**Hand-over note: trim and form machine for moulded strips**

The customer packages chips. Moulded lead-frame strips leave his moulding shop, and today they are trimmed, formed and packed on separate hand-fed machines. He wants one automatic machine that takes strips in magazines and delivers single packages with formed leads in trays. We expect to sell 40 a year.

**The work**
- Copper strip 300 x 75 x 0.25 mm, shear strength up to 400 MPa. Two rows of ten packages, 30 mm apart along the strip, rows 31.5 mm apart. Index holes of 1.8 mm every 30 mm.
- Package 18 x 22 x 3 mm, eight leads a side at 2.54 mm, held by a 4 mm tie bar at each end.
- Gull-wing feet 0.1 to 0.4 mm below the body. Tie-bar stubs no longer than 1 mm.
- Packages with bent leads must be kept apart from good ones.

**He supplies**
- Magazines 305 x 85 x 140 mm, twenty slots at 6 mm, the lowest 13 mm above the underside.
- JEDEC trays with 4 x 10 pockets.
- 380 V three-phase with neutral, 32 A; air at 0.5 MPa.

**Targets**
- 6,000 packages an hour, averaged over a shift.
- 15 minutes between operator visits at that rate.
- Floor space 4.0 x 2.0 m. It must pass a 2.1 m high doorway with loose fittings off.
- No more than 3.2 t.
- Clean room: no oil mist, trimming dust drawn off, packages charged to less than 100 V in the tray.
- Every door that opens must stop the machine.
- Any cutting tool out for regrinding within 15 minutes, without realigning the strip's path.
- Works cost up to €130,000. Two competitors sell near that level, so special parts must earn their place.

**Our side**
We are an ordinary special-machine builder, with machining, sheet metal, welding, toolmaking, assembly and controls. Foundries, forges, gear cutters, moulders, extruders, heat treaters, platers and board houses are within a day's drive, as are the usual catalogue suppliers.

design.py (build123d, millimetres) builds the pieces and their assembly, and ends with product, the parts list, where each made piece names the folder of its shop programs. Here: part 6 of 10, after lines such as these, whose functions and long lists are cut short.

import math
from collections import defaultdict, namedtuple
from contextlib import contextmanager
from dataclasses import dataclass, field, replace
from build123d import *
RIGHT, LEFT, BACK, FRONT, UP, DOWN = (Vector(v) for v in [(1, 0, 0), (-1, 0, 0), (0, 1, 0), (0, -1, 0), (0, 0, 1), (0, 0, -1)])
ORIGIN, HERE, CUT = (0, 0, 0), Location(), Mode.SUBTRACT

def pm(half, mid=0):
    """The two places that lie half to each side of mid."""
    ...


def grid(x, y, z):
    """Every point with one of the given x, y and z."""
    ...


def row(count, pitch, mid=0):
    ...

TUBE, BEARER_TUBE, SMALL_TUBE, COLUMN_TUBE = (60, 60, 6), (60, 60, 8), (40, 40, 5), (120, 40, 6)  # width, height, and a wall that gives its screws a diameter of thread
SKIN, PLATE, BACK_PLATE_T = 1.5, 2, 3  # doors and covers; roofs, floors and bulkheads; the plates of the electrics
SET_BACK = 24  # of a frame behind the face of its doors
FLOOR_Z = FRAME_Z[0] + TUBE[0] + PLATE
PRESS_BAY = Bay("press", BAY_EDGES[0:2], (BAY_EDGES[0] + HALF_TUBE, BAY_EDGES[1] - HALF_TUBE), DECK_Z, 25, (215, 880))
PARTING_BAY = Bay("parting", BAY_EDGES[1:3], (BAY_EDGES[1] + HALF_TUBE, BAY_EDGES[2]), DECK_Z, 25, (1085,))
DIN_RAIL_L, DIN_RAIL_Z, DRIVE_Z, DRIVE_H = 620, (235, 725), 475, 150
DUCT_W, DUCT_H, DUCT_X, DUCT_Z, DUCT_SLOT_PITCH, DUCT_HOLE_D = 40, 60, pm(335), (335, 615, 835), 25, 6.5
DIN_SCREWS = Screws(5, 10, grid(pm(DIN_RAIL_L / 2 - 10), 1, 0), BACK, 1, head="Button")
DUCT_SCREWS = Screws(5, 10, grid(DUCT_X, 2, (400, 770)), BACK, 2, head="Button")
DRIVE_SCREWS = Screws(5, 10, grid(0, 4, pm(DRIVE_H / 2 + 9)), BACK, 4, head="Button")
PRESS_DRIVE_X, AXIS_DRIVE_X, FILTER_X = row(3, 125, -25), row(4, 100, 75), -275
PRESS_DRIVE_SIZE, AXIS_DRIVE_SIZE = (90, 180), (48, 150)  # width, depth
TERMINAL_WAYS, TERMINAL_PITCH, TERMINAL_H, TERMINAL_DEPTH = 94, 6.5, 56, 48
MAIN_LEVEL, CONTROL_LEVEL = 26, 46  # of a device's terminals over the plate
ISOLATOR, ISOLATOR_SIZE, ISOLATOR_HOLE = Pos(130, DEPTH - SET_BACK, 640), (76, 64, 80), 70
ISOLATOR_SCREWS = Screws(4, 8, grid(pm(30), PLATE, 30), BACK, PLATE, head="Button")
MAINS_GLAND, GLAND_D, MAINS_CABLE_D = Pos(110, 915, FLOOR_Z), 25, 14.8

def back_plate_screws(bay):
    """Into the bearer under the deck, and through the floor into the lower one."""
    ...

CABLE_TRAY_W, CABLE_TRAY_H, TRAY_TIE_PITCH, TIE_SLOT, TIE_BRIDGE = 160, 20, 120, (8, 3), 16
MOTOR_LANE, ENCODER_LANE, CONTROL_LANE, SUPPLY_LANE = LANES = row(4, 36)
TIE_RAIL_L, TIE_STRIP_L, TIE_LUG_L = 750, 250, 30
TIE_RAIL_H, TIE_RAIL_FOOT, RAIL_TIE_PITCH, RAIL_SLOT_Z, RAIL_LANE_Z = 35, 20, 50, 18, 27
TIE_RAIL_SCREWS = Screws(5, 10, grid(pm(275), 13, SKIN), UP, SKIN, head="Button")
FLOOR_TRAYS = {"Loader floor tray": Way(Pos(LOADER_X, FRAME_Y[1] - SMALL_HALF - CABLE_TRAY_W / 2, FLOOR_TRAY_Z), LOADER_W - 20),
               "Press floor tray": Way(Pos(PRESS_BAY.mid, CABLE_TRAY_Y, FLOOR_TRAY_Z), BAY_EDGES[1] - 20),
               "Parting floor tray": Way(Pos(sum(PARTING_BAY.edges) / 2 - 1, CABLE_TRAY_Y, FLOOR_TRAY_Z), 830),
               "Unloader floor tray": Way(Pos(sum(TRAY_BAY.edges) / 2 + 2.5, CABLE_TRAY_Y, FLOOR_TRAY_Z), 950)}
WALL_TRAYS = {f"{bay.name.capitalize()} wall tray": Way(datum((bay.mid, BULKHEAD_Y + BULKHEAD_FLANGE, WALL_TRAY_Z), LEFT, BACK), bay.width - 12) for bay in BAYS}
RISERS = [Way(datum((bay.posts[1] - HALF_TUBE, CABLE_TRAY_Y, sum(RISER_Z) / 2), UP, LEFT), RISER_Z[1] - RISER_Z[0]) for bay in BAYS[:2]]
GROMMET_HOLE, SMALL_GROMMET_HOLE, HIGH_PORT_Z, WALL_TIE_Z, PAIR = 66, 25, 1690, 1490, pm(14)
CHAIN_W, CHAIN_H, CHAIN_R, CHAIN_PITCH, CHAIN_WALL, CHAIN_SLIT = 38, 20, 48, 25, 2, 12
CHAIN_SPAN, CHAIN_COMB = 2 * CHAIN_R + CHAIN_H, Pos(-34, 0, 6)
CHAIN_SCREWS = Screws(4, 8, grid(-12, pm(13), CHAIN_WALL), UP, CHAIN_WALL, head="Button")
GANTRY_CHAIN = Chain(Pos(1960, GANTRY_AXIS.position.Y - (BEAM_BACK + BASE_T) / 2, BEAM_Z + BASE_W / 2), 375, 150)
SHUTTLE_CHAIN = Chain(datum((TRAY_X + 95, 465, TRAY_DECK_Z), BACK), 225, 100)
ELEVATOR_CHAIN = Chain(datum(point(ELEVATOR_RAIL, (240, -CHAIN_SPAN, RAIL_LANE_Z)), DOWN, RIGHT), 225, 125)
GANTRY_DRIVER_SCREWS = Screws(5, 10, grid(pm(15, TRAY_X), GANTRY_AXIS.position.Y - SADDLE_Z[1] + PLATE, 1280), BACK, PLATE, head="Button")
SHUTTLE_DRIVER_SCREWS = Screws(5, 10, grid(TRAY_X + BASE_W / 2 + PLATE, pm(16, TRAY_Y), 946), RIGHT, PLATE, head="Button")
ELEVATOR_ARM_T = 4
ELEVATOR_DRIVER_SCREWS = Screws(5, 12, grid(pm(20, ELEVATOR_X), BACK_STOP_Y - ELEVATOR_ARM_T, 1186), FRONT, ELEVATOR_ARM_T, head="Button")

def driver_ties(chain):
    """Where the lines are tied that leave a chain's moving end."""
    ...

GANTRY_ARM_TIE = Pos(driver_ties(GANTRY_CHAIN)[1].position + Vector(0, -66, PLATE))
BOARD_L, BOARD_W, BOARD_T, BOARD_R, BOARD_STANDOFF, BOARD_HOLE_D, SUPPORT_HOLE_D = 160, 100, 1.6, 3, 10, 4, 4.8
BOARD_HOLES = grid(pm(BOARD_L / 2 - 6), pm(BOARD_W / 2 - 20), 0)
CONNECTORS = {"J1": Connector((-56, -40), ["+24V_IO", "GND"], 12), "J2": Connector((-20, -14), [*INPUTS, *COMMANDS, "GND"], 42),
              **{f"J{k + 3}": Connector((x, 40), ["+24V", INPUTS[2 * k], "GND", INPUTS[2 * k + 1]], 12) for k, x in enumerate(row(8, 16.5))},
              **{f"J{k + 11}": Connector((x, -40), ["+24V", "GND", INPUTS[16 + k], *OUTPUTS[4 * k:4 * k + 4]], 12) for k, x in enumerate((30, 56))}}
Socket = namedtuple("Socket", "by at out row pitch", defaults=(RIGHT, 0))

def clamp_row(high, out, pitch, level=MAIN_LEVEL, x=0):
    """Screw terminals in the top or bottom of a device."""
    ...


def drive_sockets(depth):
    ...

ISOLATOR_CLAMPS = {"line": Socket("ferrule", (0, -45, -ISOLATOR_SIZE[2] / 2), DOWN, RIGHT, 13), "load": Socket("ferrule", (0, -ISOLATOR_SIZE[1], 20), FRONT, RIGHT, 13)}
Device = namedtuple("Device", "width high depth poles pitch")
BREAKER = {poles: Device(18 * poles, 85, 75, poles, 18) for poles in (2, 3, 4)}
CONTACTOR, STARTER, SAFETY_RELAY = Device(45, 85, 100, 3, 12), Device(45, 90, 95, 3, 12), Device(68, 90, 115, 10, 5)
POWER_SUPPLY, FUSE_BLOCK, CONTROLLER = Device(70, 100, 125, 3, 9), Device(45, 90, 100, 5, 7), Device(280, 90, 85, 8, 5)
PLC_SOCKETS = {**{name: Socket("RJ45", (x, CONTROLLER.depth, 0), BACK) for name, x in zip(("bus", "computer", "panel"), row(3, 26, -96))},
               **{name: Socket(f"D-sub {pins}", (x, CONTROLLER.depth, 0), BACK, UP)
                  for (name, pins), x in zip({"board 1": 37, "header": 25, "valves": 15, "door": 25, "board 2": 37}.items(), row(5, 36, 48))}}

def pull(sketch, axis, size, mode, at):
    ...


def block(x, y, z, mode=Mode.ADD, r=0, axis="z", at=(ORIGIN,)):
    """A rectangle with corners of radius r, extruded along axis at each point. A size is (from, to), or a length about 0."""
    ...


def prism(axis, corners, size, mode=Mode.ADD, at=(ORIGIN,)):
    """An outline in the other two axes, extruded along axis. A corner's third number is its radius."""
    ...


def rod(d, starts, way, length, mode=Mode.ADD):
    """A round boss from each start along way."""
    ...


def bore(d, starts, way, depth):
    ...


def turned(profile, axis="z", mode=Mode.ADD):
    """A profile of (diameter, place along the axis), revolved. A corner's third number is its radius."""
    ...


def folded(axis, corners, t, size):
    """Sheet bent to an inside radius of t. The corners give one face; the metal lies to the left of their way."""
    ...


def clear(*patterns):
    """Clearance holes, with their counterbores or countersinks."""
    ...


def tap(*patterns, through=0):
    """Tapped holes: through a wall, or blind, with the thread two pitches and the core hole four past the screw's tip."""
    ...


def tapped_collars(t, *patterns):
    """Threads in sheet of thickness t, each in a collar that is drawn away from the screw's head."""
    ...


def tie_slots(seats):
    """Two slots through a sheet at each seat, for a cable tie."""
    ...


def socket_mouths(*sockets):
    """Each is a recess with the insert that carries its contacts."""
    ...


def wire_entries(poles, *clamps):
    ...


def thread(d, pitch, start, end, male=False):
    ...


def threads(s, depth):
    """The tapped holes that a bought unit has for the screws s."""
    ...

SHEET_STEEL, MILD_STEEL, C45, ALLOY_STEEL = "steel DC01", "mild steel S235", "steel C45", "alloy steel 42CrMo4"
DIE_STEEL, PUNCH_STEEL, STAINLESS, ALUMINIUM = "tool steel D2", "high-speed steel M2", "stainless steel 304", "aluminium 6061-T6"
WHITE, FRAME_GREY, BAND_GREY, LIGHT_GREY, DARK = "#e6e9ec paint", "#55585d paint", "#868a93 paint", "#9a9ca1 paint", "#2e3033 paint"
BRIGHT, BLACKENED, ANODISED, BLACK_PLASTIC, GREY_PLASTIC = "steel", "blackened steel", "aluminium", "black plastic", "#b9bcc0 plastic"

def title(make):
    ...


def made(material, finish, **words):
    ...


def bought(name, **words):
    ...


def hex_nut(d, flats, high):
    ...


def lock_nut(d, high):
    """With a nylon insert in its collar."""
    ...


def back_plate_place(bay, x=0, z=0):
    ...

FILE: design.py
def back_plate(bay, drives):
    with BuildPart() as p:
        folded("x", [(-48, FLOOR_Z), (0, FLOOR_Z), (0, bay.rail_z + 18)], BACK_PLATE_T, bay.width - 30)
        clear(*(s.seen_from(back_plate_place(bay)) for s in back_plate_screws(bay)))
        tapped_collars(BACK_PLATE_T, DIN_SCREWS.at(*[Pos(0, 0, z) for z in DIN_RAIL_Z]), DUCT_SCREWS, DRIVE_SCREWS.at(*[Pos(x, 0, DRIVE_Z) for x in drives]))
    return p.part


@made("galvanised steel DX51D", "zinc steel")
def make_power_plate():
    return back_plate(PRESS_BAY, [*PRESS_DRIVE_X, FILTER_X])


@made("galvanised steel DX51D", "zinc steel")
def make_control_plate():
    return back_plate(PARTING_BAY, AXIS_DRIVE_X)


@bought(f"DIN rail 35 x 7.5, {DIN_RAIL_L} long", finish="zinc steel", material="steel", grams=230)
def make_din_rail():
    half = [(0, 13.5), (6.5, 13.5), (6.5, 17.5), (7.5, 17.5), (7.5, 12.5), (1, 12.5)]
    with BuildPart() as p:
        prism("x", half + [(y, -z) for y, z in half[::-1]], DIN_RAIL_L)
        clear(DIN_SCREWS)
    return p.part


def duct_runs(width, y, mode=Mode.ADD):
    block(DUCT_X, y, width, mode, at=grid(0, 0, DUCT_Z))
    block(width, y, (DUCT_Z[0] - width / 2, DUCT_Z[-1] + width / 2), mode, at=grid(DUCT_X, 0, 0))


@bought(f"slotted wiring duct {DUCT_W} x {DUCT_H}, 3 m", finish="#8e9297 plastic", material="PVC", grams=1050)
def make_wiring_duct():
    with BuildPart() as p:
        duct_runs(DUCT_W, (0, DUCT_H))
        duct_runs(DUCT_W + 1, (DUCT_H - 2, DUCT_H))  # the bead that holds the cover
        duct_runs(DUCT_W - 4, (2, DUCT_H), CUT)
        block(14, (12, DUCT_H), (DUCT_Z[0] - DUCT_W, DUCT_Z[-1]), CUT, at=grid(row(25, DUCT_SLOT_PITCH), 0, 0))
        bore(DUCT_HOLE_D, DUCT_SCREWS.points, FRONT, DUCT_SCREWS.grip)
    return p.part


@bought(f"snap-on cover for wiring duct {DUCT_W}, 3 m", finish="#8e9297 plastic", material="PVC", grams=300)
def make_duct_cover():
    with BuildPart() as p:
        duct_runs(DUCT_W + 3.6, (DUCT_H - 4, DUCT_H + 1.5))
        duct_runs(DUCT_W + 1.2, (DUCT_H - 2, DUCT_H), CUT)
        duct_runs(DUCT_W + 0.2, (DUCT_H - 4, DUCT_H), CUT)
    return p.part


def book_case(width, depth):
    """A drive or filter that stands on the plate by two lugs."""
    block(width, (0, 4), DRIVE_H + 34, r=3, axis="y")
    block(width, (4, depth), DRIVE_H)
    clear(DRIVE_SCREWS)


def servo_drive(width, depth):
    with BuildPart() as p:
        book_case(width, depth)
        block(6, 5, DRIVE_H, CUT, at=grid(pm(width / 2), row(8, 10, 50), 0))  # cooling fins
        block(30, (depth - 1, depth), (42, 58), CUT)  # display
        socket_mouths(*drive_sockets(depth).values())
    return p.part


@bought("servo drive 380 V 2 kW with safe torque off", finish="#2f3136 plastic", material="PC-ABS", grams=2700)
def make_press_drive():
    return servo_drive(*PRESS_DRIVE_SIZE)


@bought("servo drive 220 V 400 W with safe torque off", finish="#2f3136 plastic", material="PC-ABS", grams=1000)
def make_axis_drive():
    return servo_drive(*AXIS_DRIVE_SIZE)


FILTER = Device(60, DRIVE_H, 85, 4, 11)


def main_clamps(d):
    return [clamp_row(d.high, out, d.pitch) for out in (UP, DOWN)]


@bought("three-phase and neutral mains filter 380 V 30 A", finish="zinc steel", material="steel", grams=1400)
def make_mains_filter():
    with BuildPart() as p:
        book_case(FILTER.width, FILTER.depth)
        wire_entries(FILTER.poles, *main_clamps(FILTER))
    return p.part


def rail_case(width, high, depth, nose=45):
    """A housing with its clip for the 35 mm DIN rail."""
    block(width, (4, 0.7 * depth), high)
    block(width, (4, depth), nose)
    block(width, (6.5, 7.5), 35, CUT)
    block(width, (4, 6.5), 33.8, CUT)


def coil_clamps(d):
    return clamp_row(d.high, UP, 8, CONTROL_LEVEL)


def rail_unit(d, toggle=False, coil=False):
    with BuildPart() as p:
        rail_case(d.width, d.high, d.depth)
        wire_entries(d.poles, *main_clamps(d))
        bore(min(0.7 * d.pitch, 7), grid(row(d.poles, d.pitch), 0.7 * d.depth, pm(d.high / 2 - 9)), FRONT, 4)  # the terminal screws' wells
        if coil:
            wire_entries(4, coil_clamps(d))
        if toggle:
            block(d.width - 8, (d.depth, d.depth + 8), (2, 10), r=2, axis="x")
    return p.part


def device(name, grams, finish=GREY_PLASTIC):
    return bought(name + ", DIN rail clip", finish=finish, material="PA6", grams=grams)


@device("circuit breaker 380 V 25 A, four poles", 480)
def make_main_breaker():
    return rail_unit(BREAKER[4], toggle=True)


@device("circuit breaker 380 V 13 A, three poles", 370)
def make_drive_breaker():
    return rail_unit(BREAKER[3], toggle=True)


@device("circuit breaker 220 V 10 A, two poles", 240)
def make_branch_breaker():
    return rail_unit(BREAKER[2], toggle=True)


@device("motor starter 380 V 2 A with overload and short-circuit trip, coil 24 V", 330)
def make_extractor_starter():
    return rail_unit(STARTER, toggle=True, coil=True)


@device("contactor 380 V 25 A, coil 24 V, with mirror contact", 530)
def make_contactor():
    return rail_unit(CONTACTOR, coil=True)


@device("power supply 220 V to 24 V 20 A", 1200, ANODISED)
def make_power_supply():
    return rail_unit(POWER_SUPPLY)


@device("electronic fuse 24 V, four channels of 1 to 6 A", 170)
def make_fuse_block():
    return rail_unit(FUSE_BLOCK)


@device("PLC 24 V 20 W with field bus, 96 inputs and 48 outputs", 1200, "#2f3136 plastic")
def make_controller():
    with BuildPart() as p:
        rail_case(*CONTROLLER[:3], nose=80)
        wire_entries(CONTROLLER.poles, main_clamps(CONTROLLER)[1])
        socket_mouths(*PLC_SOCKETS.values())
    return p.part


@device("safety relay 24 V 3 W for two circuits of two channels", 320, "#e0c020 plastic")
def make_safety_relay():
    return rail_unit(SAFETY_RELAY)


def terminal_clamps(x=0):
    """The panel's wires enter a terminal from above, the machine's cables from its face."""
    return clamp_row(TERMINAL_H, UP, TERMINAL_PITCH, x=x), Socket("ferrule", (x, TERMINAL_DEPTH, -5), BACK, RIGHT, TERMINAL_PITCH)


@device(f"terminal strip with jumpers, {TERMINAL_WAYS} ways of 6 mm2", 900)
def make_terminal_strip():
    with BuildPart() as p:
        rail_case(TERMINAL_WAYS * TERMINAL_PITCH + 6, TERMINAL_H, TERMINAL_DEPTH)
        for s in terminal_clamps():
            block(5, 5, 5, CUT, at=[Vector(s.at) + RIGHT * x for x in row(TERMINAL_WAYS, TERMINAL_PITCH)])
    return p.part


MAIN_SWITCH = "rotary main isolator switch 380 V 32 A, four poles and earth terminal, lockable"
KNOB_Y = SET_BACK - 8


@bought(MAIN_SWITCH, finish="#e0c020 plastic", material="PA6 V0", grams=330, threads=threads(ISOLATOR_SCREWS, 9))
def make_isolator():
    w, depth, high = ISOLATOR_SIZE
    with BuildPart() as p:
        block(w, (-depth, 0), high, r=4, axis="y")
        rod(28, ORIGIN, BACK, KNOB_Y)
        bore(10.1, (0, KNOB_Y, 0), FRONT, 40)
        wire_entries(5, *ISOLATOR_CLAMPS.values())
        tap(ISOLATOR_SCREWS, through=9)
    return p.part


@bought(MAIN_SWITCH, finish="#b5222a plastic", material="PA6", grams=40)
def make_isolator_knob():
    with BuildPart() as p:
        rod(10, (0, KNOB_Y + 1, 0), FRONT, 40.9)
        rod(ISOLATOR_HOLE - 10, (0, KNOB_Y + 0.1, 0), BACK, 9)
        block(14, (KNOB_Y + 9, KNOB_Y + 28), 52, r=6, axis="y")
        bore(8, (-7, KNOB_Y + 19, 12), RIGHT, 14)  # for a padlock
    return p.part


@made(SHEET_STEEL, FRAME_GREY)
def make_isolator_plate():
    with BuildPart() as p:
        block((TUBE[0] - 30 - ISOLATOR.position.X, 50), (0, PLATE), 100, r=4, axis="y")
        block((-15, 70), (0, PLATE), 30, CUT, r=14, axis="y")
        clear(ISOLATOR_SCREWS)
    return p.part


@bought(f"cable gland M{GLAND_D} x 1.5", finish="nickel", material="brass", grams=60, threads=[thread(GLAND_D, 1.5, ORIGIN, (0, 0, -10), True)])
def make_mains_gland():
    with BuildPart() as p:
        turned([(0, -10), (GLAND_D, -10), (GLAND_D, 24), (20, 29), (0, 29)])
        for z, high in ((0, 5), (10, 12)):
            with BuildSketch(Plane.XY.offset(z)):
                RegularPolygon(15, 6, major_radius=False)
            extrude(amount=high)
        bore(MAINS_CABLE_D, (0, 0, -10), UP, 39)
    return p.part


@bought(f"gland lock nut M{GLAND_D} x 1.5", finish="nickel", material="brass", grams=10, threads=[thread(GLAND_D, 1.5, ORIGIN, (0, 0, 4))])
def make_gland_nut():
    return hex_nut(GLAND_D, 30, 4)


@bought("STUD M6x16")
def make_earth_stud():
    with BuildPart() as p:
        turned([(0, 0), (6, 0), (6, 15.4), (4.8, 16), (0, 16)])
    return p.part


@bought("ISO7040 M6")
def make_earth_nut():
    return lock_nut(6, 7)


# ---------------------------------------------------------------- cable ways and sensor boards

grey_sheet = made(SHEET_STEEL, FRAME_GREY)


def tray_seats(length, lane):
    return [Pos(x, lane, SKIN) for x in row(int((length - 40) // TRAY_TIE_PITCH) + 1, TRAY_TIE_PITCH)]


def cable_tray(way):
    """A channel with four lanes of tie slots, which keep motor, encoder, control and supply lines apart."""
    near, far = pm(CABLE_TRAY_W / 2)
    with BuildPart() as p:
        folded("x", [(near, CABLE_TRAY_H), (near, 0), (far, 0), (far, CABLE_TRAY_H)], SKIN, way.length)
        tie_slots([seat for lane in LANES for seat in tray_seats(way.length, lane)])
    return p.part


@grey_sheet
def make_loader_floor_tray():
    return cable_tray(FLOOR_TRAYS["Loader floor tray"])


@grey_sheet
def make_press_floor_tray():
    return cable_tray(FLOOR_TRAYS["Press floor tray"])


@grey_sheet
def make_parting_floor_tray():
    return cable_tray(FLOOR_TRAYS["Parting floor tray"])


@grey_sheet
def make_unloader_floor_tray():
    return cable_tray(FLOOR_TRAYS["Unloader floor tray"])


@grey_sheet
def make_riser_tray():
    return cable_tray(RISERS[0])


@made(SHEET_STEEL, DARK)
def make_press_wall_tray():
    return cable_tray(WALL_TRAYS["Press wall tray"])


@made(SHEET_STEEL, DARK)
def make_parting_wall_tray():
    return cable_tray(WALL_TRAYS["Parting wall tray"])


@made(SHEET_STEEL, DARK)
def make_tray_wall_tray():
    return cable_tray(WALL_TRAYS["Tray wall tray"])


def tie_angle(length):
    """A tie passes through a slot and round the free edge, and holds a bundle on either face."""
    folded("x", [(0, TIE_RAIL_H), (0, 0), (TIE_RAIL_FOOT, 0)], SKIN, length)
    block(TIE_SLOT[0], (0, SKIN), TIE_SLOT[1], CUT, at=grid(row(math.ceil(length / RAIL_TIE_PITCH), RAIL_TIE_PITCH), 0, RAIL_SLOT_Z))


@grey_sheet
def make_tie_rail():
    with BuildPart() as p:
        tie_angle(TIE_RAIL_L)
        clear(TIE_RAIL_SCREWS)
    return p.part


@grey_sheet
def make_tie_strip():
    with BuildPart() as p:
        tie_angle(TIE_STRIP_L)
    return p.part


@grey_sheet
def make_tie_lug():
    with BuildPart() as p:
        tie_angle(TIE_LUG_L)
    return p.part


def grommet(hole, lip):
    inner, outer = hole - 8, hole + 2 * lip
    with BuildPart() as p:
        turned([(inner, -PLATE - 3), (outer, -PLATE - 3), (outer, -PLATE), (hole, -PLATE), (hole, 0), (outer, 0), (outer, 3), (inner, 3)])
        rims = p.edges().filter_by(GeomType.CIRCLE).group_by(Axis.Z)
        fillet(rims[0] + rims[-1], 2)
    return p.part


@bought(f"open grommet for a hole of {GROMMET_HOLE} in 2 mm sheet", finish="black rubber", material="rubber EPDM", grams=14)
def make_grommet():
    return grommet(GROMMET_HOLE, 4)


@bought(f"open grommet for a hole of {SMALL_GROMMET_HOLE} in 2 mm sheet", finish="black rubber", material="rubber EPDM", grams=5)
def make_small_grommet():
    return grommet(SMALL_GROMMET_HOLE, 1)


def chain_band(chain, outer, inner, width, mode=Mode.ADD):
    """The chain's U, less outer on its outside and inner on its inside."""
    with BuildSketch(Plane.XZ) as band:
        with Locations((chain.screwed, CHAIN_SPAN / 2)):
            Circle(CHAIN_SPAN / 2 - outer)
            Circle(CHAIN_SPAN / 2 - CHAIN_H + inner, mode=CUT)
            Rectangle(CHAIN_SPAN, CHAIN_SPAN, align=(Align.MAX, Align.CENTER), mode=CUT)
        for length, z in zip((chain.screwed, chain.other), pm(CHAIN_R + (inner - outer) / 2, CHAIN_SPAN / 2)):
            with Locations((chain.screwed, z)):
                Rectangle(length, CHAIN_H - outer - inner, align=(Align.MAX, Align.CENTER))
    pull(band.sketch, "y", width, mode, [ORIGIN])


def energy_chain(chain):
    straight = [Pos(chain.screwed - s, 0, z) for length, z in zip((chain.screwed, chain.other), pm(CHAIN_R, CHAIN_SPAN / 2)) for s in range(0, length, CHAIN_PITCH)]
    bent = [Pos(chain.screwed, 0, CHAIN_SPAN / 2) * Rot(0, turn, 0) * Pos(0, 0, CHAIN_R) for turn in range(30, 180, 30)]
    with BuildPart() as p:
        chain_band(chain, 0, 0, CHAIN_W)
        chain_band(chain, CHAIN_WALL, CHAIN_WALL, CHAIN_W - 6, CUT)
        chain_band(chain, 0, CHAIN_WALL, CHAIN_SLIT, CUT)  # split outer bars: the lines are laid in with their plugs on
        with Locations(*straight, *bent):
            Box(14, CHAIN_W - 6, CHAIN_H + 4, mode=CUT)  # between the links' cross bars
        (tip, root), top = pm(10, CHAIN_COMB.position.X), CHAIN_COMB.position.Z
        prism("y", [(0, 0), (0, CHAIN_WALL), (root + 3, CHAIN_WALL), (root + 3, top), (tip, top), (tip, top - CHAIN_WALL), (root, top - CHAIN_WALL), (root, 0)], CHAIN_W)
        tie_slots([CHAIN_COMB])
        clear(CHAIN_SCREWS)
    return p.part


def chain_words(chain):
    links = round((chain.screwed + chain.other + math.pi * CHAIN_R) / CHAIN_PITCH)
    return bought(f"energy chain 16 x 32 inside, R{CHAIN_R}, {links} links, with end brackets", finish=BLACK_PLASTIC, material="PA6-GF30", grams=9 * links)


@chain_words(GANTRY_CHAIN)
def make_gantry_energy_chain():
    return energy_chain(GANTRY_CHAIN)


@chain_words(SHUTTLE_CHAIN)
def make_shuttle_energy_chain():
    return energy_chain(SHUTTLE_CHAIN)


@chain_words(ELEVATOR_CHAIN)
def make_elevator_energy_chain():
    return energy_chain(ELEVATOR_CHAIN)


@made(STAINLESS, "stainless steel")
def make_gantry_chain_arm():
    """In the machine's coordinates, like the next two."""
    seat, (nose, tail) = GANTRY_DRIVER_SCREWS.points[0] + FRONT * PLATE, (q.position for q in driver_ties(GANTRY_CHAIN))
    with BuildPart() as p:
        folded("x", [(nose.Y + CHAIN_W / 2, nose.Z + PLATE), (seat.Y, nose.Z + PLATE), (seat.Y, seat.Z - 12)], PLATE, (tail.X - 10, nose.X + 35))
        tie_slots([*driver_ties(GANTRY_CHAIN), GANTRY_ARM_TIE])
        clear(GANTRY_DRIVER_SCREWS)
    return p.part


@made(STAINLESS, "stainless steel")
def make_shuttle_chain_arm():
    seat, (nose, tail) = SHUTTLE_DRIVER_SCREWS.points[0] + LEFT * PLATE, (q.position for q in driver_ties(SHUTTLE_CHAIN))
    with BuildPart() as p:
        folded("y", [(seat.X, seat.Z + 10), (seat.X, nose.Z), (nose.X + CHAIN_W / 2, nose.Z)], PLATE, (tail.Y - 10, nose.Y + 35))
        tie_slots(driver_ties(SHUTTLE_CHAIN))
        clear(SHUTTLE_DRIVER_SCREWS)
    return p.part


@made(STAINLESS, "stainless steel")
def make_elevator_chain_arm():
    seat, hang, t = ELEVATOR_DRIVER_SCREWS.points[1], ELEVATOR_CHAIN.place.position, ELEVATOR_ARM_T
    with BuildPart() as p:
        folded("z", [(hang.X - t, hang.Y + 22), (hang.X - t, seat.Y), (seat.X + 12, seat.Y)], t, pm(12, seat.Z))
        block((hang.X - t, hang.X), pm(22, hang.Y), (hang.Z, seat.Z))
        clear(ELEVATOR_DRIVER_SCREWS)
        tap(CHAIN_SCREWS.at(ELEVATOR_CHAIN.place), through=t)
    return p.part


@made("FR4", "green")
def make_sensor_board():
    """Gathers eighteen sensors and drives eight 24 V loads, on one cable to the PLC."""
    with BuildPart() as p:
        block(BOARD_L, BOARD_W, (0, BOARD_T), r=BOARD_R)
        bore(BOARD_HOLE_D, BOARD_HOLES, UP, BOARD_T)
        x, y = CONNECTORS["J2"].at
        bore(3.2, grid(pm(63.5 / 2, x), y, 0), UP, BOARD_T)  # D-sub 37, IEC 60807-3
    return p.part


@bought(f"snap-in board support {BOARD_STANDOFF}, barbed at both ends", finish="#e8e6dc plastic", material="PA6", grams=1)
def make_board_support():
    foot, pin, top = SUPPORT_HOLE_D - 0.1, BOARD_HOLE_D - 0.1, BOARD_STANDOFF + BOARD_T
    with BuildPart() as p:
        turned([(0, -PLATE - 4), (foot - 1.5, -PLATE - 4), (foot + 0.9, -PLATE), (foot, -PLATE), (foot, 0), (9, 0), (9, 1), (7, 2), (7, BOARD_STANDOFF),
                (pin, BOARD_STANDOFF), (pin, top), (pin + 0.9, top), (pin - 1.2, top + 4), (0, top + 4)])
        block(1.2, 10, 7, CUT, at=grid(0, 0, (-PLATE - 1.5, top + 1)))
    return p.part


# ---------------------------------------------------------------- assembly

PLACES, BODIES = defaultdict(list), defaultdict(list, frame=[])
ORDER, JOINS, JOINTS, STOPS, LOOPS, COUPLES, FOLLOWERS, SPRINGS, DRIVES = ([] for _ in range(9))
BENCH = [ORDER]
STANDARD = {"Cap": "ISO4762", "Button": "ISO7380", "Flat": "ISO10642", "Set": "ISO4026"}


def copies(name, places, body="frame"):
    """Enters a copy of the piece at each place, and gives their names."""
    places = places if isinstance(places, list) else [places]
    names = [f"{name}-{len(PLACES[name]) + k + 1}" for k in range(len(places))]
    PLACES[name] += places
    BODIES[body] += names
    return names


def step(names, way=UP, travel=100, **how):
    """One step of the order: the copies come from way, unless how says otherwise."""
    BENCH[-1].append({"put": names, **(how or {"from": way, "travel": travel})})


def put(make, places, way=UP, travel=100, body="frame", join=None, **how):
    """Fits copies of one piece; join is (other copy, kind). Gives a name, or a list for a list of places."""
    names = copies(title(make), places, body)
    step(names, way, travel, **how)
    JOINS.extend([name, *join] for name in names if join)
    return names if isinstance(places, list) else names[0]


def unit(parts, way=UP, travel=100, **how):
    """Fits the parts of one bought unit, each (make, place, body), together."""
    names = [copies(title(make), place, body)[0] for make, place, body in parts]
    step(names, way, travel, **how)
    return names
